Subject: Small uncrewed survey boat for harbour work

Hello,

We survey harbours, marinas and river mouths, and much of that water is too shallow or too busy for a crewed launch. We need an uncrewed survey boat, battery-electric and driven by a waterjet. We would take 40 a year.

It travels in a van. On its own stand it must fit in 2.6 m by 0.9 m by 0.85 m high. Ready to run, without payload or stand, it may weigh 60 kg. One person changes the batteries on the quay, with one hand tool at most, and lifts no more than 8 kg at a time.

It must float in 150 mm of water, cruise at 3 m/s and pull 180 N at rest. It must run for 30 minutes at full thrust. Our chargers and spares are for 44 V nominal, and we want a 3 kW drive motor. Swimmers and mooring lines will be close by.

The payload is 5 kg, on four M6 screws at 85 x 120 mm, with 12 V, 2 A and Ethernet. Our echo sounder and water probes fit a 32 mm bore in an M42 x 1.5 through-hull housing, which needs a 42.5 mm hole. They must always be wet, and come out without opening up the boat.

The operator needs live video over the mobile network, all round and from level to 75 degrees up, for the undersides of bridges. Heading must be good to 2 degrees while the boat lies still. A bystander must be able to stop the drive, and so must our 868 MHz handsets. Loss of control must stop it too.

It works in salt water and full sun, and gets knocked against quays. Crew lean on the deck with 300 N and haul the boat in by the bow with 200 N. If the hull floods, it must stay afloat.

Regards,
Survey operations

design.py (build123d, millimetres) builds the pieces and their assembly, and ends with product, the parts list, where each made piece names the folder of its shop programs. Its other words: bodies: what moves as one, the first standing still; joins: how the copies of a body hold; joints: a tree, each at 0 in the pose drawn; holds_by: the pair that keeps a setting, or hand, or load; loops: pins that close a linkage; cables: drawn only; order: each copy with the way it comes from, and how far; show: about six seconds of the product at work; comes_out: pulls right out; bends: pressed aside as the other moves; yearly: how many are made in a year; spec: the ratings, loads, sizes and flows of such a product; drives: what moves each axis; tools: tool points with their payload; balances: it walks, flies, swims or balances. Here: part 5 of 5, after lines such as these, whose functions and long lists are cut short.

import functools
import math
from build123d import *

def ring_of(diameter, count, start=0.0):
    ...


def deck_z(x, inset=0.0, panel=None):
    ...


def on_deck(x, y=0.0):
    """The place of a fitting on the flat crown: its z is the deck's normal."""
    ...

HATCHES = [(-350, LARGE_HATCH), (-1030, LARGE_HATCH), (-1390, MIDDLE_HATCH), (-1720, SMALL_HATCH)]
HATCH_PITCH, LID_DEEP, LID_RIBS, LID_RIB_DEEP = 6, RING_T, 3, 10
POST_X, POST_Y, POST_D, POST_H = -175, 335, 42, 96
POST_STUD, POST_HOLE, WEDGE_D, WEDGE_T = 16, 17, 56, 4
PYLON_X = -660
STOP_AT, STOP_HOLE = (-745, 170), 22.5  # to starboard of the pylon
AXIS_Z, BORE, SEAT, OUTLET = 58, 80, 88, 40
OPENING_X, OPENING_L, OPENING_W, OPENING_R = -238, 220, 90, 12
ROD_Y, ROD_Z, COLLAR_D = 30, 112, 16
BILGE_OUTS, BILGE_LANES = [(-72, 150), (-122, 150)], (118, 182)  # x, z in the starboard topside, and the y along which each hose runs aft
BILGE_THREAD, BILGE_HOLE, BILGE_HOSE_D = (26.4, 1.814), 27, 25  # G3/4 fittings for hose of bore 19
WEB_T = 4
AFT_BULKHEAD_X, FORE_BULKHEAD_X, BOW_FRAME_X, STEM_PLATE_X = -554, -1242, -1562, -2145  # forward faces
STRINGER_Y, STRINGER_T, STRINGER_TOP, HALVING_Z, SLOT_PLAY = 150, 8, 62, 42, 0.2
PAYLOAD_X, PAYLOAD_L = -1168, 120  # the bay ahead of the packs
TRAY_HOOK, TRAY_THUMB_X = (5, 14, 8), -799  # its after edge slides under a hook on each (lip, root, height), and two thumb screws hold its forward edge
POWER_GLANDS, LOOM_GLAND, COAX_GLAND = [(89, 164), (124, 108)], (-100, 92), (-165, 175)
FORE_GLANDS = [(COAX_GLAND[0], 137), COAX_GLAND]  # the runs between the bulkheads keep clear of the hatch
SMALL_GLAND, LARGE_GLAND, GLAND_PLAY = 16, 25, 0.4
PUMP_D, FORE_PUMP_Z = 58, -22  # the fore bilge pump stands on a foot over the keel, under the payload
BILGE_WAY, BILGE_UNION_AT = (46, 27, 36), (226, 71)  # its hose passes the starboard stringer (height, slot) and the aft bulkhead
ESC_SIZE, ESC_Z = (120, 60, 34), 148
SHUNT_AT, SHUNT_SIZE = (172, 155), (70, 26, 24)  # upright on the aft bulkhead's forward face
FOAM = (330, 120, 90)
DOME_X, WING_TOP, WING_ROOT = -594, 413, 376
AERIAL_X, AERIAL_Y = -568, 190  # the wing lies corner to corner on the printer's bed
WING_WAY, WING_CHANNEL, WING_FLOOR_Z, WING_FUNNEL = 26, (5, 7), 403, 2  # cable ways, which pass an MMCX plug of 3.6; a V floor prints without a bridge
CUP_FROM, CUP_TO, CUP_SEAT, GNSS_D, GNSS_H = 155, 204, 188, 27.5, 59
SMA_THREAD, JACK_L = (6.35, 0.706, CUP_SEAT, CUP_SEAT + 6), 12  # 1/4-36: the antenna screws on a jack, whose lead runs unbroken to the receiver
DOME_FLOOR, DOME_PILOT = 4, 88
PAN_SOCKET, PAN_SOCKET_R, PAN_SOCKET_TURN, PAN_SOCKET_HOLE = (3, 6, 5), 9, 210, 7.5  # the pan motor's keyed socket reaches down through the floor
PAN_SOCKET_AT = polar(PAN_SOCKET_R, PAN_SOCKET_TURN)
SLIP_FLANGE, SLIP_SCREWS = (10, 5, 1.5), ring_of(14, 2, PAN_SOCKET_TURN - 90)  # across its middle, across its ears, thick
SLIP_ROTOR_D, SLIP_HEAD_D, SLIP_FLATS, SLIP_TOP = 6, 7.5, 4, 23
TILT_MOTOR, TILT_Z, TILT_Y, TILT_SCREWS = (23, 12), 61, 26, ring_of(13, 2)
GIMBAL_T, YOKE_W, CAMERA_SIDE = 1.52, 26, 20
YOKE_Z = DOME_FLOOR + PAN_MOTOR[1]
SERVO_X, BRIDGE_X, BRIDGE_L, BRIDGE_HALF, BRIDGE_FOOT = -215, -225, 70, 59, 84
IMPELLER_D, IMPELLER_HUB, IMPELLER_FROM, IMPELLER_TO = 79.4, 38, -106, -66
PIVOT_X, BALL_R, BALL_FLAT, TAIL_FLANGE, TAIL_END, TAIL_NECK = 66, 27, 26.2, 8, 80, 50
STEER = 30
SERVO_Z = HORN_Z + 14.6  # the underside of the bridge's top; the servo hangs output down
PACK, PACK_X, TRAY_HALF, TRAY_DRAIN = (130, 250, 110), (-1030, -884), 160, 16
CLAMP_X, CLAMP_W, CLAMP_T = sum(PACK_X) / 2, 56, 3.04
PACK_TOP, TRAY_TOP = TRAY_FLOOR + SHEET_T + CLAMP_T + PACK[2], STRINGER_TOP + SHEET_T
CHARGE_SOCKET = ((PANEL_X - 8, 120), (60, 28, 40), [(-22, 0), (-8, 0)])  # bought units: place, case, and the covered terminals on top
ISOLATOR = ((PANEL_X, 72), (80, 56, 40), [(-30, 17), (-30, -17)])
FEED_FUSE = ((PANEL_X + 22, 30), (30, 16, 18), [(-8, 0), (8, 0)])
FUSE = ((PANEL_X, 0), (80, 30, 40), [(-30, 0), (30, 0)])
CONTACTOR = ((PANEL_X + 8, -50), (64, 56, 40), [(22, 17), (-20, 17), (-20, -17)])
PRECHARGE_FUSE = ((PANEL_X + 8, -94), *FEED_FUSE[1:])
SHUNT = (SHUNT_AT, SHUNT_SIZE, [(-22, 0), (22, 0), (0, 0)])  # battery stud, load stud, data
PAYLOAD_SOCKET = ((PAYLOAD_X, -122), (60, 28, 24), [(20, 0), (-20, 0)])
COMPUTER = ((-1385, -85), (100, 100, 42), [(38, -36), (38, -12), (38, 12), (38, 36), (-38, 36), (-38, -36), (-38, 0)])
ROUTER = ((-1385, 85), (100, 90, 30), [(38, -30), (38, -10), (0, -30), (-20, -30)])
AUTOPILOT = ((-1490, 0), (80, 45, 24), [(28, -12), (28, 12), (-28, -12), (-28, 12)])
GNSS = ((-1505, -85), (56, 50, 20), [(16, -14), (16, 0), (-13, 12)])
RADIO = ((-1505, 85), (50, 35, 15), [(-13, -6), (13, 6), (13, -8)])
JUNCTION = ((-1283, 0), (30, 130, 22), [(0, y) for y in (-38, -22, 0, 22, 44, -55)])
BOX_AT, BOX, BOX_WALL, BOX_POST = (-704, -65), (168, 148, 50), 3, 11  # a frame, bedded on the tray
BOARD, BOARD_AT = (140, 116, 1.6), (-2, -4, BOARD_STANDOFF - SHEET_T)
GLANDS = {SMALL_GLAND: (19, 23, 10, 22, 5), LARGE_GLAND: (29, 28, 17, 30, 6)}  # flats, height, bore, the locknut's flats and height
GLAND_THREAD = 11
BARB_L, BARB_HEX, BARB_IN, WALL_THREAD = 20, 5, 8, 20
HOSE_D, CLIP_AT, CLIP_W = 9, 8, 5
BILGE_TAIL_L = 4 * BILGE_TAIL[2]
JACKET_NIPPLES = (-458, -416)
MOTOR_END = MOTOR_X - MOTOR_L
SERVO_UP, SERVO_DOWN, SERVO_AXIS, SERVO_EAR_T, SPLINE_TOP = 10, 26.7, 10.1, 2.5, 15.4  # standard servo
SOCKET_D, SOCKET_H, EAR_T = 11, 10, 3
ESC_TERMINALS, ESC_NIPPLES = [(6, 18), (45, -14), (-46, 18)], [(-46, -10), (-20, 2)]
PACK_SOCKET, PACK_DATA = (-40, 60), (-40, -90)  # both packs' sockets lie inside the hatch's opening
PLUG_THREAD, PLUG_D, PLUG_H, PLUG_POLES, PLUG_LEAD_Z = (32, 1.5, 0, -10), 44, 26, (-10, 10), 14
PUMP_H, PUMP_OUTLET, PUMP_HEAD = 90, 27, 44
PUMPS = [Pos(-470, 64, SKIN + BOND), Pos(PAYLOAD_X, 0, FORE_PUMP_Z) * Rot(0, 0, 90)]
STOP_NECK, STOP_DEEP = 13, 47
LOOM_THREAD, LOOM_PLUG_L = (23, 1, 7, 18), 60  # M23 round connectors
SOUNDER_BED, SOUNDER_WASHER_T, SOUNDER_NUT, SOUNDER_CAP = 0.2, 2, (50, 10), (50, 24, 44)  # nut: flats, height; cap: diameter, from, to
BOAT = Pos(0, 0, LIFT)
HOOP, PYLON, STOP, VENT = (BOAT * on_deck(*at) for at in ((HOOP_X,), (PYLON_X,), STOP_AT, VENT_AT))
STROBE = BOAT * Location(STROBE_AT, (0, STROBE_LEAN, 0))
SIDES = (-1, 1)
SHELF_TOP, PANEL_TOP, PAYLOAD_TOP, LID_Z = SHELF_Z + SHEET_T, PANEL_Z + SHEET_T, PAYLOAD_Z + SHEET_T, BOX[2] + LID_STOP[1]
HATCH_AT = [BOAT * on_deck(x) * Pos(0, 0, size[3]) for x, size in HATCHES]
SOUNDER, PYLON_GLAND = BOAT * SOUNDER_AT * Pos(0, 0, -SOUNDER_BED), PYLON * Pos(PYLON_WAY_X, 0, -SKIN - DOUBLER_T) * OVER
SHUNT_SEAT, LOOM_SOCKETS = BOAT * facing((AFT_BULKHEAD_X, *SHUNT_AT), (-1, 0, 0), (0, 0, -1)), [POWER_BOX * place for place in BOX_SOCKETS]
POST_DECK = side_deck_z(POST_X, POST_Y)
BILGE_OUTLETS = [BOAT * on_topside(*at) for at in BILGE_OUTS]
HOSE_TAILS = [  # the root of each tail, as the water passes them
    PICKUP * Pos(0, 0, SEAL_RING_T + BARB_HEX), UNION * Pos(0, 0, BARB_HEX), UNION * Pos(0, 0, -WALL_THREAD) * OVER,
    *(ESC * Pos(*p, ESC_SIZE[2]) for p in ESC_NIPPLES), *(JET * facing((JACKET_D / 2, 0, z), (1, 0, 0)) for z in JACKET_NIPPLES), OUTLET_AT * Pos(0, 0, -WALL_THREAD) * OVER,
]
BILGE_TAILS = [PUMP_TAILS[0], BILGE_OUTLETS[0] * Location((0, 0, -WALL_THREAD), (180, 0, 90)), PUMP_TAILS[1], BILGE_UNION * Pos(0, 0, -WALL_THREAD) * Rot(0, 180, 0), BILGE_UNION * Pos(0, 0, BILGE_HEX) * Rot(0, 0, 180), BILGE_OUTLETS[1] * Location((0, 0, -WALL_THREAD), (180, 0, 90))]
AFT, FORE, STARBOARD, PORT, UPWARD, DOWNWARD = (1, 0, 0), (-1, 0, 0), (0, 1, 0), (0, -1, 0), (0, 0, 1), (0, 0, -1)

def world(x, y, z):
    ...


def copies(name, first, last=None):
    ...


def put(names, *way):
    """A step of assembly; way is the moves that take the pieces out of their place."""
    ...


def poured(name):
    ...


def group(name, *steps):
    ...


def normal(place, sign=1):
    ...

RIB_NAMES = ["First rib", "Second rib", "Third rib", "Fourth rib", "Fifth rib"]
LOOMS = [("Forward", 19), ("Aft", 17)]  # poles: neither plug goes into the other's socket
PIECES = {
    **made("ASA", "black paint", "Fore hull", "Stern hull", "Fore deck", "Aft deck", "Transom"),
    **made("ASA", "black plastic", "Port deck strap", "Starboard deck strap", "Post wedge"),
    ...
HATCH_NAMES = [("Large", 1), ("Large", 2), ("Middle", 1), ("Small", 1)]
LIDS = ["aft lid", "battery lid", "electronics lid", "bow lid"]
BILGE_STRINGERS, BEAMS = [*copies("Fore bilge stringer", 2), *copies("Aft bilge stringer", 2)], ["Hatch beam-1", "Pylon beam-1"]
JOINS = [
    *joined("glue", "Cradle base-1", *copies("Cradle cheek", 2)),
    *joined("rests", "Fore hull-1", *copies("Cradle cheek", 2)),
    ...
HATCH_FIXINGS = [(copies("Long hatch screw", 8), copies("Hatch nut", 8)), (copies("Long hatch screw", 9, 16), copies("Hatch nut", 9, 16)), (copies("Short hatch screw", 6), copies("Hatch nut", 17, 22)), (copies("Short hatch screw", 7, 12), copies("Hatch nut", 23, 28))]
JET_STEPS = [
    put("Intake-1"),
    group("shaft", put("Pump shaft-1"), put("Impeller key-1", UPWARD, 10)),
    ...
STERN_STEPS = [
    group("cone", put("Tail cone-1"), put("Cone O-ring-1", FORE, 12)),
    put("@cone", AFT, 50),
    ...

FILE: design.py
EQUIPMENT_STEPS = [
    put("Pump foot-1", UPWARD, 250),
    put("Bilge pump-1", UPWARD, 250),
    put("Sounder housing-1", normal(SOUNDER, -1), 40),
    put("Sounder washer-1", normal(SOUNDER), 35),
    put("Sounder nut-1", normal(SOUNDER), 35),
    put("Scupper valve-1", AFT, 15),
    put("Bilge union-1", AFT, 52),
    put("Small gland nut-3", FORE, 10),
    put("Bilge nut-3", FORE, 48),
    *(put(f"Bilge hose clip-{k}", normal(BILGE_TAILS[k - 1]), 22) for k in (1, 4, 5)),
    put("Motor controller-1", AFT, 20, UPWARD, 150),
    put(copies("Controller screw", 2), AFT, 20),
    put(copies("Controller nut", 2), FORE, 15),
    put("Shunt-1", FORE, 20, UPWARD, 150),
    put(copies("Shunt screw", 2), FORE, 60, UPWARD, 150),
    put(copies("Shunt nut", 2), AFT, 15),
    *(put(f"Hose clip-{k}", normal(place), 15) for k, place in enumerate(HOSE_TAILS, 1)),  # each goes on with its hose, and is pinched on it
    group("battery tray", put("Battery tray-1"), put(copies("Clamp nut", 3), DOWNWARD, 5), put(copies("Battery clamp", 2, 3), UPWARD, 50), put(copies("Skid screw", 2), UPWARD, 15)),
    put("@battery tray", UPWARD, 250),
    put(copies("Tray insert", 2), UPWARD, 10),
    group("switch panel", put("Switch panel-1"), put(copies("Unit nut", 12), DOWNWARD, 5), put(["Charge socket-1", "Isolator-1", "Feed fuse-1", "Main fuse-1", "Contactor-1", "Precharge fuse-1"], UPWARD, 20), put(copies("Unit screw", 12), UPWARD, 60)),
    put("@switch panel", UPWARD, 150),
    group("payload tray", put("Payload tray-1"), put([*copies("Unit nut", 27, 28), *copies("Payload nut", 4)], DOWNWARD, 8), put("Payload socket-1", UPWARD, 25), put(copies("Unit screw", 27, 28), UPWARD, 40)),
    put("@payload tray", UPWARD, 180),
    put(copies("Tray screw", 14), UPWARD, 20),
    put(copies("Small gland", 2), FORE, 15),
    put([*copies("Small gland nut", 2), *copies("Large gland", 4)], AFT, 15),
    put(copies("Large gland nut", 4), FORE, 10),
    group("shelf", put("Electronics shelf-1"), put(copies("Unit nut", 13, 24), DOWNWARD, 5)),
    put("@shelf", UPWARD, 10, STARBOARD, 10, UPWARD, 160),
    put(copies("Shelf screw", 2), AFT, 20),
    put(copies("Shelf screw", 3, 4), FORE, 20),
    put(copies("Shelf nut", 2), FORE, 15),
    put(copies("Shelf nut", 3, 4), AFT, 15),
    put(["Computer-1", "Router-1", "Autopilot-1", "Satellite receiver-1", "Radio receiver-1", "Junction box-1"], UPWARD, 160),
    put(copies("Unit screw", 13, 24), UPWARD, 50),
    put(copies("Vent", 2, 3), AFT, 15),
    put(copies("Vent nut", 2, 3), FORE, 10),
    put(copies("Cable clip", 4), STARBOARD, 10),
]
SERVICE_STEPS = [  # these go in and out through the battery hatch, with the deck on and the packs out
    group("power box", put("Power box-1"), put(copies("Lid insert", 4), UPWARD, 10), put([f"{name} loom socket-1" for name, _ in LOOMS], STARBOARD, 15), put(copies("Large gland nut", 6, 7), PORT, 9, UPWARD, 50)),
    group("power tray", put("Power tray-1"), put([*copies("Unit nut", 25, 26), *copies("Board standoff", 6)], DOWNWARD, 8), put("Heat pad-1", UPWARD, 10), put("Power board-1", UPWARD, 20), put(copies("Board screw", 6), UPWARD, 20),
          put("@power box", UPWARD, 60), put(copies("Unit screw", 25, 26), UPWARD, 70), put("Power box gasket-1", UPWARD, 10), put("Power box lid-1", UPWARD, 10), put(copies("Lid screw", 4), UPWARD, 15)),
    put("@power tray", FORE, TRAY_HOOK[0] + 0.4, UPWARD, 12, FORE, 200, STARBOARD, 66, UPWARD, 40, FORE, 120, UPWARD, 160),
    put(copies("Tray thumb screw", 2), UPWARD, 25, STARBOARD, 75, FORE, 230, UPWARD, 200),
    put([f"{name} loom plug-1" for name, _ in LOOMS], STARBOARD, 15, UPWARD, 45, FORE, 320, UPWARD, 160),
    put("Echo sounder-1", normal(SOUNDER), 45, UPWARD, 75, STARBOARD, 80, AFT, 140, UPWARD, 150),
    group("fore pump", put("Bilge pump-2"), put("Bilge hose clip-3", normal(BILGE_TAILS[2]), 22)),
    put("@fore pump", UPWARD, 125, AFT, 140, UPWARD, 160),
]
MAST_STEPS = [  # each lead is threaded down its mast from the jack, and on through the wing, before the foot is screwed down
    step for k in (1, 2) for step in (
        group(f"mast {k}", put(f"Aerial foot-{k}"), *(put(f"{name}-{k}", UPWARD, travel) for name, travel in (("Aerial ferrule", 25), ("Aerial stalk", 25), ("Stalk sleeve", 135), ("Aerial cup", 25), ("Antenna jack", 30)))),
        put(f"@mast {k}", UPWARD, 15))
]
HEAD_STEPS = [
    put("Dome base-1"),
    put(["Slip ring case-1", "Slip ring rotor-1"], DOWNWARD, 28),  # its rotor's leads go first, and on through the pan motor and the yoke
    put(copies("Slip ring screw", 2), DOWNWARD, 10),
    put(["Pan motor stator-1", "Pan motor rotor-1"], UPWARD, 30),
    put(copies("Pan motor screw", 3), DOWNWARD, 12),
    put("Camera yoke-1", UPWARD, 15),
    put(copies("Yoke screw", 3), UPWARD, 10),
    group("tilt motor", put(["Tilt motor stator-1", "Tilt motor rotor-1"]), put("Camera cradle-1", PORT, 10), put(copies("Cradle screw", 2), PORT, 8)),
    put("@tilt motor", PORT, 20),
    put(copies("Tilt motor screw", 2), STARBOARD, 10),
    put("Camera-1", FORE, 25),
    put(copies("Camera screw", 2), AFT, 10),
    put("Dome O-ring-1", UPWARD, 60),
]
DECK_STEPS = [
    put("Aft deck-1"),
    put("Fore deck-1", FORE, 20),
    put(["Port deck strap-1", "Starboard deck strap-1", "Hoop doubler-1", "Pylon doubler-1", *copies("Post doubler", 2)], DOWNWARD, 200),
    *(step for (size, k), place, (screws, nuts) in zip(HATCH_NAMES, HATCH_AT, HATCH_FIXINGS) for step in (put(f"{size} hatch ring-{k}", normal(place), 25), put(screws, normal(place), 25), put(nuts, normal(place, -1), 15))),
    group("hoop", put("Bow hoop-1"), put(copies("Hoop stud", 2), normal(HOOP, -1), 20)),
    put("@hoop", normal(HOOP), 30),
    put("Hoop backing plate-1", normal(HOOP, -1), 25),
    put(copies("Hoop nut", 2), normal(HOOP, -1), 20),
    put(copies("Post wedge", 2), UPWARD, 15),
    put(copies("Post base", 2), UPWARD, 30),
    put(copies("Post wedge", 3, 4), DOWNWARD, 25),
    put(copies("Post washer", 2), DOWNWARD, 20),
    put(copies("Post nut", 2), DOWNWARD, 20),
    put(copies("Mobile antenna", 2), UPWARD, 15),
    put(copies("Stern post", 2), UPWARD, 95),
    put(copies("Bilge outlet", 2), normal(BILGE_OUTLETS[0]), 52),
    put(copies("Bilge nut", 2), normal(BILGE_OUTLETS[0], -1), 48, DOWNWARD, 130),
    put(["Bilge hose clip-2", "Bilge hose clip-6"], normal(BILGE_OUTLETS[0], -1), 22, DOWNWARD, 130),
    put(["Stop button body-1", "Stop button head-1", "Vent-1"], normal(STOP), 20),
    put(["Stop button nut-1", "Vent nut-1"], normal(STOP, -1), 15),
    put("Stop button contacts-1", normal(STOP, -1), 10),
    put("Radio aerial-1", normal(PYLON), 20),
    put("Fitting nut-3", normal(PYLON, -1), 12),
    put("Large gland-5", normal(PYLON, -1), 15),  # its split insert closes round the leads once they are down the pylon
    put("Large gland nut-5", normal(PYLON), 12),
    group("pylon", put("Pylon-1"), put(copies("Pylon insert", 3), normal(PYLON, -1), 15), put(copies("Wing insert", 4), UPWARD, 12)),
    put("@pylon", normal(PYLON), 90),
    put(copies("Pylon washer", 3), normal(PYLON, -1), 10),
    put(copies("Pylon screw", 3), normal(PYLON, -1), 20),
    group("wing", put("Wing-1"), put(copies("Ring insert", 4), UPWARD, 10), *MAST_STEPS, put(copies("Aerial disc", 2), DOWNWARD, 15), put(copies("Aerial screw", 6), DOWNWARD, 35)),
    put("@wing", UPWARD, 20),
    group("camera head", *HEAD_STEPS),
    put("@camera head", UPWARD, 20),
    put(copies("Dome screw", 4), UPWARD, 80),
    put("Dome-1", UPWARD, 60),
    put(copies("Ring spacer", 4), UPWARD, 30),
    put("Dome ring-1", UPWARD, 95),
    put(copies("Ring screw", 4), UPWARD, 40),
    put(copies("Satellite antenna", 2), UPWARD, 25),
    put(["Strobe body-1", "Strobe lens-1"], AFT, 40),
    {"put": ["Strobe tie-1"], "in_place": "tied"},
]
BOAT_STEPS = [
    put("Fore hull-1"),
    put("Stern hull-1", UPWARD, 110),
    poured("Hull seam bead-1"),
    put("Transom-1", AFT, 20),
    put("Drain bush-1", FORE, 30, UPWARD, 160),
    *(poured(f"{name} bead-1") for name in ("Transom", "Framing", "Fore bulkhead", "Bow frame")),
    put([*copies("Stringer", 2), "Keelson-1", *(f"{name}-1" for name in RIB_NAMES)], UPWARD, 200),
    put(["Aft bulkhead-1", "Fore bulkhead-1", "Bow frame-1", "Stem plate-1"], UPWARD, 200),
    put(BILGE_STRINGERS, UPWARD, 200),
    *(put(copies("Buoyancy block", 6)[k::2], way, FOAM[1] / 2, UPWARD, 170) for k, way in enumerate((STARBOARD, PORT))),
    group("jet", *JET_STEPS),
    put("@jet", UPWARD, 240),
    put("Intake grate-1", DOWNWARD, 15),
    put(copies("Grate screw", 12), DOWNWARD, 20),
    *STERN_STEPS,
    *EQUIPMENT_STEPS,
    put(BEAMS, UPWARD, 70),
    group("deck", *DECK_STEPS),
    poured("Deck bead-1"),  # laid last, so that it is still wet
    put("@deck", UPWARD, 220),
    put("Bow fender-1", FORE, 110),
    *SERVICE_STEPS,
    put("Battery pack-2", UPWARD, 20, FORE, PACK_X[1] - PACK_X[0], UPWARD, 260),
    put("Battery pack-1", UPWARD, 260),
    put("Clamp post-1", UPWARD, 250),
    group("clamp", put("Battery clamp-1"), put("Clamp pad-1", DOWNWARD, 25)),
    put("@clamp", UPWARD, 35, FORE, CLAMP_X - HATCHES[1][0], UPWARD, 130),
    put("Clamp screw-1", UPWARD, 250),
    put(copies("Battery plug", 2), UPWARD, 130),
    *(step for (size, k), place in zip(HATCH_NAMES, HATCH_AT) for step in (
        group(f"{size} lid {k}", put(f"{size} hatch lid-{k}"), put(f"{size} hatch seal-{k}", normal(place, -1), 25)),
        put(f"@{size} lid {k}", normal(place), 30))),
]


def lead(d, finish, *way):
    """A cable or hose through (point, heading) or (point, heading, body), in the boat's frame."""
    return {"d": d, "finish": finish, "through": [[body[0] if body else "hull", world(*at), list(heading)] for at, heading, *body in way]}


def terminal(unit, k, base):
    (x, y), size, terminals = unit
    return x + terminals[k][0], y + terminals[k][1], base + size[2] + SOCKET_H


def lug(top, heading):
    """Where a heavy cable leaves the side of a stud."""
    return Vector(top) + Vector(heading) * SOCKET_D / 2 - Vector(0, 0, SOCKET_H / 2 - 1)


def link(d, finish, first, heading, last):
    return lead(d, finish, (lug(first, heading), heading), (lug(last, -Vector(heading)), heading))


def arched(d, finish, first, last, rise):
    """A lead from the top of one terminal to that of another."""
    a, b = Vector(first), Vector(last)
    way, top = Vector(b.X - a.X, b.Y - a.Y).normalized(), max(a.Z, b.Z) + rise
    over = [(Vector(p.X, p.Y, top) + way * rise * sign, [round(c, 3) for c in way]) for p, sign in ((a, 1), (b, -1))]
    return lead(d, finish, (a, UPWARD), *over, (b, DOWNWARD))


def patch(first, last, rise=26):
    """The same between two sockets on the shelf."""
    return arched(3.5, "grey rubber", terminal(*first, SHELF_TOP), terminal(*last, SHELF_TOP), rise)


def on_panel(unit, k):
    return terminal(unit, k, PANEL_TOP)


def glanded(x, at, heading, shift=(0, 0), reach=32):
    """The straight run through a gland in the wall at x."""
    return [((x + WEB_T / 2 + sign * heading[0] * reach, at[0] + shift[0], at[1] + shift[1]), heading) for sign in (-1, 1)]


def on_controller(places, k, height):
    return AFT_BULKHEAD_X + WEB_T + ESC_SIZE[2] + height, places[k][0], ESC_Z + places[k][1]


def on_pack(pack):
    """The top of its data socket."""
    return PACK_X[pack] + PACK_DATA[0], PACK_DATA[1], PACK_TOP + SOCKET_H


def from_plug(pack, pole, way):
    """Where the plus (0) or minus (1) cable leaves a pack's plug, forward (-1) or aft (1)."""
    across = PLUG_POLES[pole]
    return PACK_X[pack] + PACK_SOCKET[0] + way * math.sqrt(PLUG_D**2 / 4 - across**2), PACK_SOCKET[1] + across, PACK_TOP + PLUG_LEAD_Z


def on_shunt(k):
    return (BOAT.inverse() * SHUNT_SEAT * Pos(*SHUNT[2][k], SHUNT_SIZE[2] + SOCKET_H)).position


def on_loom(loom, slot, z):
    """A point of a slot along the forward (0) or aft (1) loom's connector."""
    return (BOAT.inverse() * LOOM_SOCKETS[loom] * Pos(*LOOM_SLOTS[slot], z)).position


def pigtail(d, finish, plug, pin, loom, slot, bend=16):
    """From a plug on the power board to the back of a loom's socket."""
    start, end = Vector(*BOX_AT, TRAY_TOP) + Vector(BOARD_AT) + Vector(*BOARD_PLUGS[plug], BOARD[2] + 7) + Vector(pin, 0, 0), on_loom(loom, slot, -GLAND_THREAD)
    way = Vector(end.X - start.X, end.Y - bend - start.Y).normalized()
    return lead(d, finish, (start, UPWARD), (start + (way + Vector(UPWARD)) * bend, [round(c, 3) for c in way]), (end, STARBOARD))


def from_box(name, *way):
    """One lead of a loom, from its plug on."""
    d, finish, _, _, loom, slot = BOX_LEADS[name]
    return lead(d, finish, (on_loom(loom, slot, LOOM_PLUG_L), STARBOARD), *way)


def going_aft(name, *way):
    """Round the box in a loop that leaves the plug its slack, and through the aft bulkhead."""
    u, v = slot = LOOM_SLOTS[BOX_LEADS[name][5]]
    z = LOOM_GLAND[1] + v
    return from_box(name, ((-642, 108 + u, z), AFT), ((-600 + u, 66, z), PORT), ((-600 + u, -70, z), PORT), *glanded(AFT_BULKHEAD_X, LOOM_GLAND, AFT, slot, 20), *way)


def going_forward(name, slot, *way):
    """Over the box in such a loop, and along the port side as far as the forward pack."""
    x, _, z = on_loom(0, BOX_LEADS[name][5], 0)
    y, level = (middle + shift for middle, shift in zip(FORE_GLANDS[0], GLAND_SLOTS[slot]))
    turn = 121 - z
    return from_box(name, ((x, 69 + turn, z + turn), UPWARD), ((x - 6, 66, z + 2 * turn), (-0.3, -1, 0)), ((-890, y, level), FORE), ((-970, y, level), FORE), *way)


def up_the_pylon(socket, shift, x, y):
    """From a socket on the shelf, aft along the port side, through the gland under the pylon and up to the wing's cable way at (x, y) from its middle."""
    at = terminal(*socket, SHELF_TOP)
    side, level = FORE_GLANDS[1][0] + shift[0], FORE_GLANDS[1][1] + shift[1]
    gland = [((BOAT.inverse() * PYLON_GLAND * Pos(x, -y, z)).position, normal(PYLON)) for z in (GLANDS[LARGE_GLAND][1], -GLAND_THREAD)]
    return [(at, UPWARD), ((at[0] + 20, at[1] - 15, level), (0.8, -0.6, 0)), *glanded(FORE_BULKHEAD_X, FORE_GLANDS[1], AFT, shift), ((-800, side, level), AFT),
            ((-660 + x, -60, level), (0.6, 0.8, 0)), *gland, ((DOME_X + x, y, WING_ROOT - 20), UPWARD)]


def satellite_lead(side):
    way = Vector(AERIAL_X - DOME_X, side * AERIAL_Y).normalized()
    foot, turn, heading = Vector(AERIAL_X, side * AERIAL_Y, WING_FLOOR_Z + 1.5), 6, [round(c, 3) for c in way]
    start = Vector(DOME_X, 0, foot.Z) + way * 5
    return lead(1.8, "black rubber", *up_the_pylon((GNSS, (side + 1) // 2), (3.6, 2 * side), start.X - DOME_X, start.Y), (start - Vector(0, 0, turn), UPWARD), (start + way * turn, heading),
                (foot - way * turn, heading), (foot + Vector(0, 0, turn), UPWARD), ((foot.X, foot.Y, WING_TOP + CUP_SEAT - JACK_L), UPWARD))


def radio_lead():
    at, shift, stud = terminal(RADIO, 2, SHELF_TOP), (-6, 0), (on_deck(PYLON_X) * Pos(0, 0, -15)).position
    return lead(3, "black rubber", (at, UPWARD), ((at[0] + 25, at[1] - 30, 184), (0.7, -0.7, 0)), *glanded(FORE_BULKHEAD_X, COAX_GLAND, AFT, shift), ((-820, COAX_GLAND[0] + shift[0], COAX_GLAND[1]), AFT),
                ((-740, -130, 181), (0.7, 0.7, 0)), ((stud.X - 20, -25, 183), (0.6, 0.8, 0.2)), (stud, normal(PYLON)))


def mobile_lead(side):
    at, shift = terminal(ROUTER, 2 + (side + 1) // 2, SHELF_TOP), (-2.8, 2 * side)
    across = [((-270, COAX_GLAND[0], 177), AFT), ((-185, -90, 180), (0.1, 1, 0)), ((-182, 60, 182), STARBOARD), ((-190, 225, 172), (0, 1, -0.3)), ((-182, POST_Y - 40, 144), STARBOARD)]
    along = [((-290, COAX_GLAND[0] - 3, 174), AFT), ((POST_X, -POST_Y + 100, 140), PORT), ((POST_X, -POST_Y + 40, 140), PORT)]
    return lead(3, "black rubber", (at, UPWARD), ((at[0] + 10, at[1] - 45, 178), PORT), *glanded(FORE_BULKHEAD_X, COAX_GLAND, AFT, shift), *glanded(AFT_BULKHEAD_X, COAX_GLAND, AFT, shift),
                *(across if side > 0 else along), ((POST_X, side * POST_Y, POST_DECK - 26), UPWARD), ((POST_X, side * POST_Y, POST_DECK + WEDGE_T + 6), UPWARD))


def in_head(x, y, z):
    return DOME_X + x, y, WING_TOP + z


def between_tails(tails, first, last, way):
    ends = [[(Plane(BOAT.inverse() * place).from_local_coords((0, 0, z)), normal(place, sign)) for z in (first, last)[::sign]] for place, sign in zip(tails, (1, -1))]
    return [*ends[0], *way, *ends[1]]


def hose(k, *way):
    """The cooling hose that is pushed over tail k and the next."""
    return lead(HOSE_D, "white silicone", *between_tails(HOSE_TAILS[k:], CLIP_AT - 3, BARB_L - 2, way))


def bilge_hose(k, *way):
    return lead(BILGE_HOSE_D, "black rubber", *between_tails(BILGE_TAILS[k:], CLIP_AT - 1, BILGE_TAIL_L - 2, way))


def on_strobe(x, y, z):
    return (BOAT.inverse() * STROBE * Pos(x, y, z)).position


GLAND_SLOTS = ring_of(11, 6)
BOARD_PLUGS = {"forward": (-5, 9), "signals": (17, 14), "payload": (-11, 30), "stop": (3, 30), "fore pump": (18, 31), "supply": (9, -9), "contactor": (38, -16), "controller": (38, -31), "servo": (20, -30), "aft pump": (38, -46)}
RED, BLACK, GREY = "red rubber", "black rubber", "grey rubber"
LOOM_SLOTS = [*GLAND_SLOTS, (0, -1.6), (0, 1.6)]
BOX_LEADS = {  # diameter, finish, plug on the board and place along it, loom, slot
    "forward": (5.5, GREY, "forward", 0, 0, 1), "signals": (5.5, GREY, "signals", 0, 0, 2), "payload": (4.5, GREY, "payload", 0, 0, 0), "fore pump": (4.5, GREY, "fore pump", 0, 0, 4),
    "controller": (3.5, GREY, "controller", 0, 1, 0), "plus": (3, RED, "supply", -2.5, 1, 1), "coil": (4, GREY, "contactor", -1.5, 1, 2), "precharge": (2.5, RED, "contactor", 3, 1, 3),
    "servo": (5, GREY, "servo", 0, 1, 4), "aft pump": (4.5, GREY, "aft pump", 0, 1, 5), "minus": (3, BLACK, "supply", 2.5, 1, 6), "stop": (3.5, GREY, "stop", 0, 1, 7),
}

# Rails
#   44 V, 100 A   two packs, each with its own fuse and plug, in parallel > isolator > main fuse > contactor > motor controller; back through the shunt (16 mm2)
#   50 V, 20 A    the charge socket, on its own fuse > the isolator's battery stud, so the packs are charged aboard with the boat dead
#   44 V, 4 A     from between isolator and main fuse > feed fuse > power board, which fuses each rail below; back to the shunt's load stud, so that it is counted
#   44 V, 1 A     power board > 47 ohms > precharge fuse > the contactor's output stud, for a second, to fill the motor controller before the contactor closes
#   12 V, 4 A     first converter > junction box > router and computer, which feeds the camera and both gimbal drivers
#   12 V, 1 A     first converter, on a fuse of its own > stop chain > contactor coil, on a transistor
#   12 V, 5 A     second converter > both bilge pumps (1.3 A, each on a transistor) and the payload socket (2 A), each of the three on its own self-resetting fuse
#   5 V, 2 A      power board > junction box > radio receiver and autopilot, which feeds the satellite receiver
#   5 V, 0.1 A    either 12 V converter > a regulator of its own > the watchdog and both water sensors; it never leaves the board
#   7.4 V, 5 A    power board > steering servo; it is shut down by the stop button and the kill contact
#   All that enters or leaves the power box passes the plug of the forward or of the aft loom
# Loads and inputs
#   Drive motor: motor controller, 150 A, by three phase leads; its Hall sensors and thermistor by a lead of their own
#   Motor controller: CAN from the autopilot, by the junction box, the signal loom and the power board
#   Steering servo, with its own sensor: pulses from the autopilot, by the same way
#   Pan motor, with its own encoder and driver: CAN and 12 V from the computer, up the pylon to its socket under the dome's floor
#   Tilt motor, with its own encoder and driver: CAN and 12 V from the computer, up the pylon and over four circuits of the slip ring (1 A each)
#   Camera: Ethernet and 12 V from the computer, up the pylon, over six more circuits, and by a free loop to the tilt axis
#   Stop button: in series with the radio's kill contact, the contactor's coil and the watchdog's transistor
#   Shunt and packs: one data chain to the computer; the payload socket has its Ethernet from the computer
#   Echo sounder: 12 V and RS-232 from the computer
#   Water sensors of both pumps: the power board, which runs that pump and warns the autopilot by the signal loom
#   There is no brake and no fan; the strobe has cells of its own
# Water
#   Cooling: pump tail > bulkhead union > motor controller > motor jacket > skin fitting
#   Bow bay > scupper valve > battery bay > fore pump > bilge union > its outlet beside the other
CABLES = [
    *(lead(8, finish, (from_plug(0, pole, 1), AFT), (from_plug(1, pole, -1), AFT)) for pole, finish in enumerate((RED, BLACK))),

    lead(8, RED, (from_plug(1, 0, 1), AFT), ((-740, 84, 176), AFT), *glanded(AFT_BULKHEAD_X, POWER_GLANDS[0], AFT), (lug(on_panel(ISOLATOR, 0), FORE), AFT)),
    link(8, RED, on_panel(ISOLATOR, 1), PORT, on_panel(FUSE, 0)),
    link(8, RED, on_panel(FUSE, 1), PORT, on_panel(CONTACTOR, 0)),
    lead(8, RED, (lug(on_panel(CONTACTOR, 1), FORE), FORE), (on_controller(ESC_TERMINALS, 0, SOCKET_H), FORE)),
    lead(8, BLACK, (from_plug(1, 1, 1), AFT), ((-745, 122, 172), (1, 0.5, 0.1)), (on_shunt(0), AFT)),
    lead(8, BLACK, (on_shunt(1), FORE), ((-615, 148, 120.5), (0, -0.887, -0.462)), *glanded(AFT_BULKHEAD_X, POWER_GLANDS[1], AFT, reach=27), ((-472, 83, 126), (0, -1, 0.3)), (on_controller(ESC_TERMINALS, 1, SOCKET_H), FORE)),
    link(4.5, RED, on_panel(CHARGE_SOCKET, 0), PORT, on_panel(ISOLATOR, 0)),
    lead(4.5, BLACK, (on_panel(CHARGE_SOCKET, 1), UPWARD), ((-368, 118, 186), FORE), ((-480, 62, 182), (-0.8, -0.6, -0.2)), (Vector(on_controller(ESC_TERMINALS, 1, SOCKET_H / 2)) + Vector(0, 0, SOCKET_D / 2), DOWNWARD)),
    *(lead(6, finish, ((MOTOR_END - 22, y, ESC_Z - ESC_SIZE[1] / 2), DOWNWARD), ((MOTOR_END - 22, y, AXIS_Z + 38), DOWNWARD), ((MOTOR_END, y, AXIS_Z + 16), AFT)) for y, finish in ((-9, "yellow rubber"), (0, "blue rubber"), (9, "orange rubber"))),
    lead(3, GREY, ((MOTOR_END - 22, -20, ESC_Z - ESC_SIZE[1] / 2), DOWNWARD), ((MOTOR_END - 22, -20, AXIS_Z + 22), DOWNWARD), ((MOTOR_END, -20, AXIS_Z), AFT)),
    arched(3, RED, on_panel(ISOLATOR, 1), on_panel(FEED_FUSE, 0), 12),
    *(pigtail(*row) for row in BOX_LEADS.values()),
    going_aft("plus", ((-455, -75, 150), (0.5, 0.3, 0.8)), ((-390, -20, 186), (0.8, 0.6, 0)), ((-320, 22, 186), (1, 0.3, 0)), (on_panel(FEED_FUSE, 1), DOWNWARD)),
    from_box("minus", ((-660, 140, 84), (0.7, 0.7, 0)), ((-606, SHUNT_AT[0], 86), AFT), (on_shunt(1) + Vector(SOCKET_H / 2 - 1, 0, -SOCKET_D / 2), UPWARD)),
    going_aft("coil", ((-410, -85, 155), (1, 0.2, 0.3)), (lug(on_panel(CONTACTOR, 2), FORE), AFT)),
    arched(2.5, RED, on_panel(CONTACTOR, 1), on_panel(PRECHARGE_FUSE, 1), 12),
    going_aft("precharge", ((-400, -100, 141), AFT), (lug(on_panel(PRECHARGE_FUSE, 0), FORE), AFT)),
    from_box("stop", ((-700, 135, 108), (-0.5, 0.8, 0.4)), ((-738, 168, 150), (-0.4, 0.2, 0.9)), ((STOP_AT[0] - 2, STOP_AT[1], deck_z(STOP_AT[0]) - STOP_DEEP), UPWARD)),
    going_forward("signals", 2, *glanded(FORE_BULKHEAD_X, FORE_GLANDS[0], FORE, GLAND_SLOTS[2]), ((-1316, -125, 152), STARBOARD), ((-1300, -66, 152), (0.5, 0.85, 0)), (terminal(JUNCTION, 0, SHELF_TOP), DOWNWARD)),
    going_forward("forward", 1, *glanded(FORE_BULKHEAD_X, FORE_GLANDS[0], FORE, GLAND_SLOTS[1]), ((-1302, -130, 143), STARBOARD), ((-1290, -80, 143), (0.3, 1, 0)), (terminal(JUNCTION, 5, SHELF_TOP), DOWNWARD)),
    going_forward("payload", 5, ((-1110, -140, 138), (-1, 0.5, 0.1)), (terminal(PAYLOAD_SOCKET, 0, PAYLOAD_TOP), DOWNWARD)),
    lead(4.5, GREY, (terminal(PAYLOAD_SOCKET, 1, PAYLOAD_TOP), UPWARD), ((-1184, -140, 134), (0.1, -1, 0)), *glanded(FORE_BULKHEAD_X, FORE_GLANDS[0], FORE, GLAND_SLOTS[5]), ((-1335, -166, 136), FORE), ((-1400, -140, 162), (-0.8, 0.7, 0.1)), (terminal(COMPUTER, 5, SHELF_TOP), DOWNWARD)),
    from_box("fore pump", ((-765, 120, 78), (-0.8, 0.6, -0.1)), ((-815, 137, 73), FORE), ((-1195, 137, 72), FORE), ((-1221, 111, 70), PORT), ((-1195, 85, 66), AFT), ((PAYLOAD_X, 55, 56), PORT), ((PAYLOAD_X, PUMP_HEAD / 2, FORE_PUMP_Z + PUMP_H - 14), PORT)),  # with a bight, so that the pump lifts out
    lead(4.5, BLACK, ((BOAT.inverse() * SOUNDER * Pos(0, -12, SOUNDER_CAP[2])).position, normal(SOUNDER)), ((PAYLOAD_X + 4, -88, 115), (0.2, 0, 1)), ((-1140, -120, 158), (0.3, -1, 0)), ((-1170, -168, 146), (-1, -0.3, -0.4)),
         *glanded(FORE_BULKHEAD_X, FORE_GLANDS[0], FORE, GLAND_SLOTS[3]), ((-1345, -174, 140), FORE), ((-1440, -130, 168), (-0.2, 1, 0.1)), (terminal(COMPUTER, 6, SHELF_TOP), DOWNWARD)),
    lead(3.5, GREY, (on_shunt(2), FORE), ((-645, 125, 152), (-0.4, -1, 0)), ((-700, -30, 162), (-0.7, -0.7, 0)), ((-830, -90, 152), FORE), (lug(on_pack(1), AFT), FORE)),
    arched(3.5, GREY, on_pack(1), on_pack(0), 14),
    lead(3.5, GREY, (lug(on_pack(0), FORE), FORE), ((-1130, -135, 156), (-1, -0.8, 0)), *glanded(FORE_BULKHEAD_X, FORE_GLANDS[0], FORE, GLAND_SLOTS[0]), ((-1296, -159, 137), FORE), ((-1332, -146, 158), (-0.5, 0.7, 0.4)), (terminal(COMPUTER, 0, SHELF_TOP), DOWNWARD)),
    going_aft("controller", ((-485, -80, 130), (0, 0.3, 1)), ((-487, -55, 166), (-0.5, 0.8, 0.2)), (on_controller(ESC_TERMINALS, 2, SOCKET_H), FORE)),
    going_aft("servo", ((-400, -85, 92), AFT), ((-268, -80, 100), (1, 0, 0.3)), ((-200, -62, SERVO_Z + 23), (1, 0.4, 0)), ((-166, -25, SERVO_Z + 23), STARBOARD), ((SERVO_X + SERVO_AXIS, 0, SERVO_Z + SERVO_DOWN - 4), FORE)),
    going_aft("aft pump", ((-485, -55, 102), STARBOARD), ((-478, 38, 112), STARBOARD), ((PUMPS[0] * Pos(0, 0, PUMP_H)).position, DOWNWARD)),
    patch((AUTOPILOT, 1), (COMPUTER, 4)),
    patch((AUTOPILOT, 2), (GNSS, 2)),
    patch((AUTOPILOT, 3), (RADIO, 0)),
    patch((COMPUTER, 3), (ROUTER, 0)),
    patch((JUNCTION, 1), (COMPUTER, 2)),
    patch((JUNCTION, 2), (AUTOPILOT, 0), 20),
    patch((JUNCTION, 3), (RADIO, 1), 34),
    patch((JUNCTION, 4), (ROUTER, 1)),
    *(satellite_lead(side) for side in SIDES),
    *(mobile_lead(side) for side in SIDES),
    radio_lead(),
    lead(3, GREY, *up_the_pylon((COMPUTER, 1), (0.4, 0), -1.9, 0), (in_head(*PAN_SOCKET_AT, DOME_FLOOR - PAN_SOCKET[2]), UPWARD)),
    lead(1.6, GREY, *up_the_pylon((COMPUTER, 1), (0.4, -3.6), 1.5, 1), (in_head(1.5, 1, -SLIP_FLANGE[2]), UPWARD)),
    lead(1.6, BLACK, *up_the_pylon((COMPUTER, 1), (0.4, 3.6), 0.8, -1.3), (in_head(0.8, -1.3, -SLIP_FLANGE[2]), UPWARD)),
    lead(1.6, GREY, (in_head(0, 1, SLIP_TOP), UPWARD, "yoke"), (in_head(0, 12, 34), STARBOARD, "yoke"), (in_head(0, TILT_Y - 3, TILT_Z - TILT_MOTOR[0] / 2), UPWARD, "yoke")),
    lead(1.6, BLACK, (in_head(0, -1, SLIP_TOP), UPWARD, "yoke"), (in_head(0, -14, 37), (0, -1, 0.6), "yoke"),
         (in_head(0, -25, TILT_Z - 9), UPWARD, "yoke"), (in_head(0, -16, TILT_Z), STARBOARD, "yoke"), (in_head(0, -CAMERA_SIDE / 2, TILT_Z), STARBOARD, "camera")),
    hose(0, ((53, -97, 76), (0.29, -0.33, 0.9))),
    hose(2, ((-265, -108, 100), FORE), ((-390, -66, 102), (-1, 0.3, 0))),
    hose(4),
    hose(6, ((JACKET_NIPPLES[1], 32, 141), STARBOARD), ((JACKET_NIPPLES[1], 64, 112), DOWNWARD), ((-385, 70, 82), AFT), ((-250, 80, 95), (1, 0, 0.2))),
    bilge_hose(0, ((-300, 108, 36), (1, 0.2, 0.25)), ((-175, BILGE_LANES[0], 105), (1, 0.1, 0.7)), ((BILGE_OUTS[0][0], 240, 158), STARBOARD)),
    bilge_hose(2, ((PAYLOAD_X, STRINGER_Y, BILGE_WAY[0]), (0, 0.9, 0.43)), ((PAYLOAD_X + 90, BILGE_UNION_AT[0], BILGE_UNION_AT[1]), AFT)),
    bilge_hose(4, ((-380, BILGE_LANES[1], 70), AFT), ((-225, BILGE_LANES[1], 118), (1, 0, 0.5)), ((BILGE_OUTS[1][0], 285, 150), STARBOARD)),
    lead(1.5, BLACK, (on_strobe(0, -8, 5), PORT), (on_strobe(14, -16, 5), AFT), (on_strobe(62, -4, 27), (0.8, 0.1, 0.6))),  # the strobe's lanyard
]

product = {
    "name": "Uncrewed waterjet survey boat",
    "yearly": 40,
    "balances": True,
    "pieces": PIECES,
    "bodies": {
        "hull": ["Fore hull-1"],
        "rotor": ["Pump shaft-1", "Impeller-1", "Impeller key-1", *copies("Coupling key", 2), "Sleeve O-ring-1", "Seal sleeve-1", "Nut spacer-1", "Impeller nut-1", "Circlip-1", *copies("Bearing inner ring", 2), "Coupling pump hub-1", "Coupling spider-1", "Coupling motor hub-1", *copies("Set screw", 2), "Motor rotor-1"],
        "horn": ["Servo output-1", "Servo horn-1", "Horn screw-1", *copies("Rod pin", 2)],
        "nozzle": ["Steering nozzle-1", "Flush screw-1", "Tiller-1", *copies("Pivot bush", 2), *copies("Tiller screw", 2), *copies("Tiller post", 2), *copies("Tiller post screw", 2), *copies("Rod pin", 3, 4)],
        "port rod": ["Pushrod-1", "Rod nut-1", "Rod nut-3", "Rod end-1", "Rod end-3"],
        "starboard rod": ["Pushrod-2", "Rod nut-2", "Rod nut-4", "Rod end-2", "Rod end-4"],
        "yoke": ["Pan motor rotor-1", "Slip ring rotor-1", "Camera yoke-1", *copies("Yoke screw", 3), "Tilt motor stator-1", *copies("Tilt motor screw", 2)],
        "camera": ["Tilt motor rotor-1", "Camera cradle-1", *copies("Cradle screw", 2), "Camera-1", *copies("Camera screw", 2)],
        **{lid: [f"{size} hatch lid-{k}", f"{size} hatch seal-{k}"] for lid, (size, k) in zip(LIDS, HATCH_NAMES)},
    },
    "joins": JOINS,
    "joints": [
        {"name": "impeller", "type": "hinge", "on": "hull", "moves": "rotor", "at": world(IMPELLER_FROM, 0, AXIS_Z), "axis": AFT},
        {"name": "steering", "type": "hinge", "on": "hull", "moves": "horn", "at": world(SERVO_X, 0, ROD_Z), "axis": UPWARD, "range": [-STEER, STEER]},
        {"name": "nozzle", "type": "hinge", "on": "hull", "moves": "nozzle", "at": world(PIVOT_X, 0, AXIS_Z), "axis": UPWARD},
        *({"name": rod, "type": "hinge", "on": "horn", "moves": rod, "at": world(SERVO_X, side * ROD_Y, ROD_Z), "axis": UPWARD} for rod, side in zip(("port rod", "starboard rod"), SIDES)),
        {"name": "pan", "type": "hinge", "on": "hull", "moves": "yoke", "at": world(DOME_X, 0, WING_TOP + YOKE_Z), "axis": UPWARD, "range": [-180, 180]},
        {"name": "tilt", "type": "hinge", "on": "yoke", "moves": "camera", "at": world(DOME_X, 0, WING_TOP + TILT_Z), "axis": STARBOARD, "range": [-10, 90]},
        *({"name": lid, "type": "screw", "on": "hull", "moves": lid, "at": list(place.position), "axis": normal(place), "pitch": HATCH_PITCH, "range": [0, 750], "comes_out": True, "holds_by": [f"{size} hatch seal-{k}", f"{size} hatch ring-{k}"]}
          for lid, (size, k), place in zip(LIDS, HATCH_NAMES, HATCH_AT)),
    ],
    "loops": [{"between": [rod, "nozzle"], "at": world(PIVOT_X, side * ROD_Y, ROD_Z), "axis": UPWARD} for rod, side in zip(("port rod", "starboard rod"), SIDES)],
    "bends": [[f"Bellows boot-{k}", f"Pushrod-{k}"] for k in (1, 2)],
    "drives": [
        {"joint": "impeller", "by": ["Motor stator-1", "Motor rotor-1"], "rated": 4.8, "peak": 8, "speed": 36000, "brake": False},
        {"joint": "steering", "by": ["Servo case-1", "Servo output-1"], "rated": 1.1, "peak": 3.2, "speed": 200, "brake": False},
        {"joint": "pan", "by": ["Pan motor stator-1", "Pan motor rotor-1"], "rated": 0.04, "peak": 0.08, "speed": 60, "brake": False},
        {"joint": "tilt", "by": ["Tilt motor stator-1", "Tilt motor rotor-1"], "rated": 0.02, "peak": 0.04, "speed": 60, "brake": False},
    ],
    "tools": [{"on": "Payload tray-1", "at": world(PAYLOAD_X, 0, PAYLOAD_TOP), "payload_kg": 5}],
    "cables": CABLES,
    "order": [put("Cradle base-1"), put(copies("Cradle cheek", 2), UPWARD, 20), group("boat", *BOAT_STEPS), put("@boat", UPWARD, 120)],
    "show": [
        {"move": {"pan": -60, "tilt": 20}, "seconds": 1},
        {"move": {"impeller": 1080, "steering": STEER, "pan": -150, "tilt": -10}, "seconds": 1.5},
        {"move": {"impeller": 2880, "steering": -STEER, "pan": -30, "tilt": 75}, "seconds": 2},
        {"move": {"impeller": 4320, "steering": 0, "pan": 60, "tilt": 0}, "seconds": 1.5},
    ],
    "spec": {
        "grams": 47500,
        "volts": 44,
        "watts": 3000,  # the motor's rating; the pump takes about 1900 at full speed
        "flows": [{"of": "water", "bar": 0.9, "in": world(OPENING_X, 0, 10), "out": world(TAIL_END - 4, 0, AXIS_Z), "bore": 10}],
    },
}
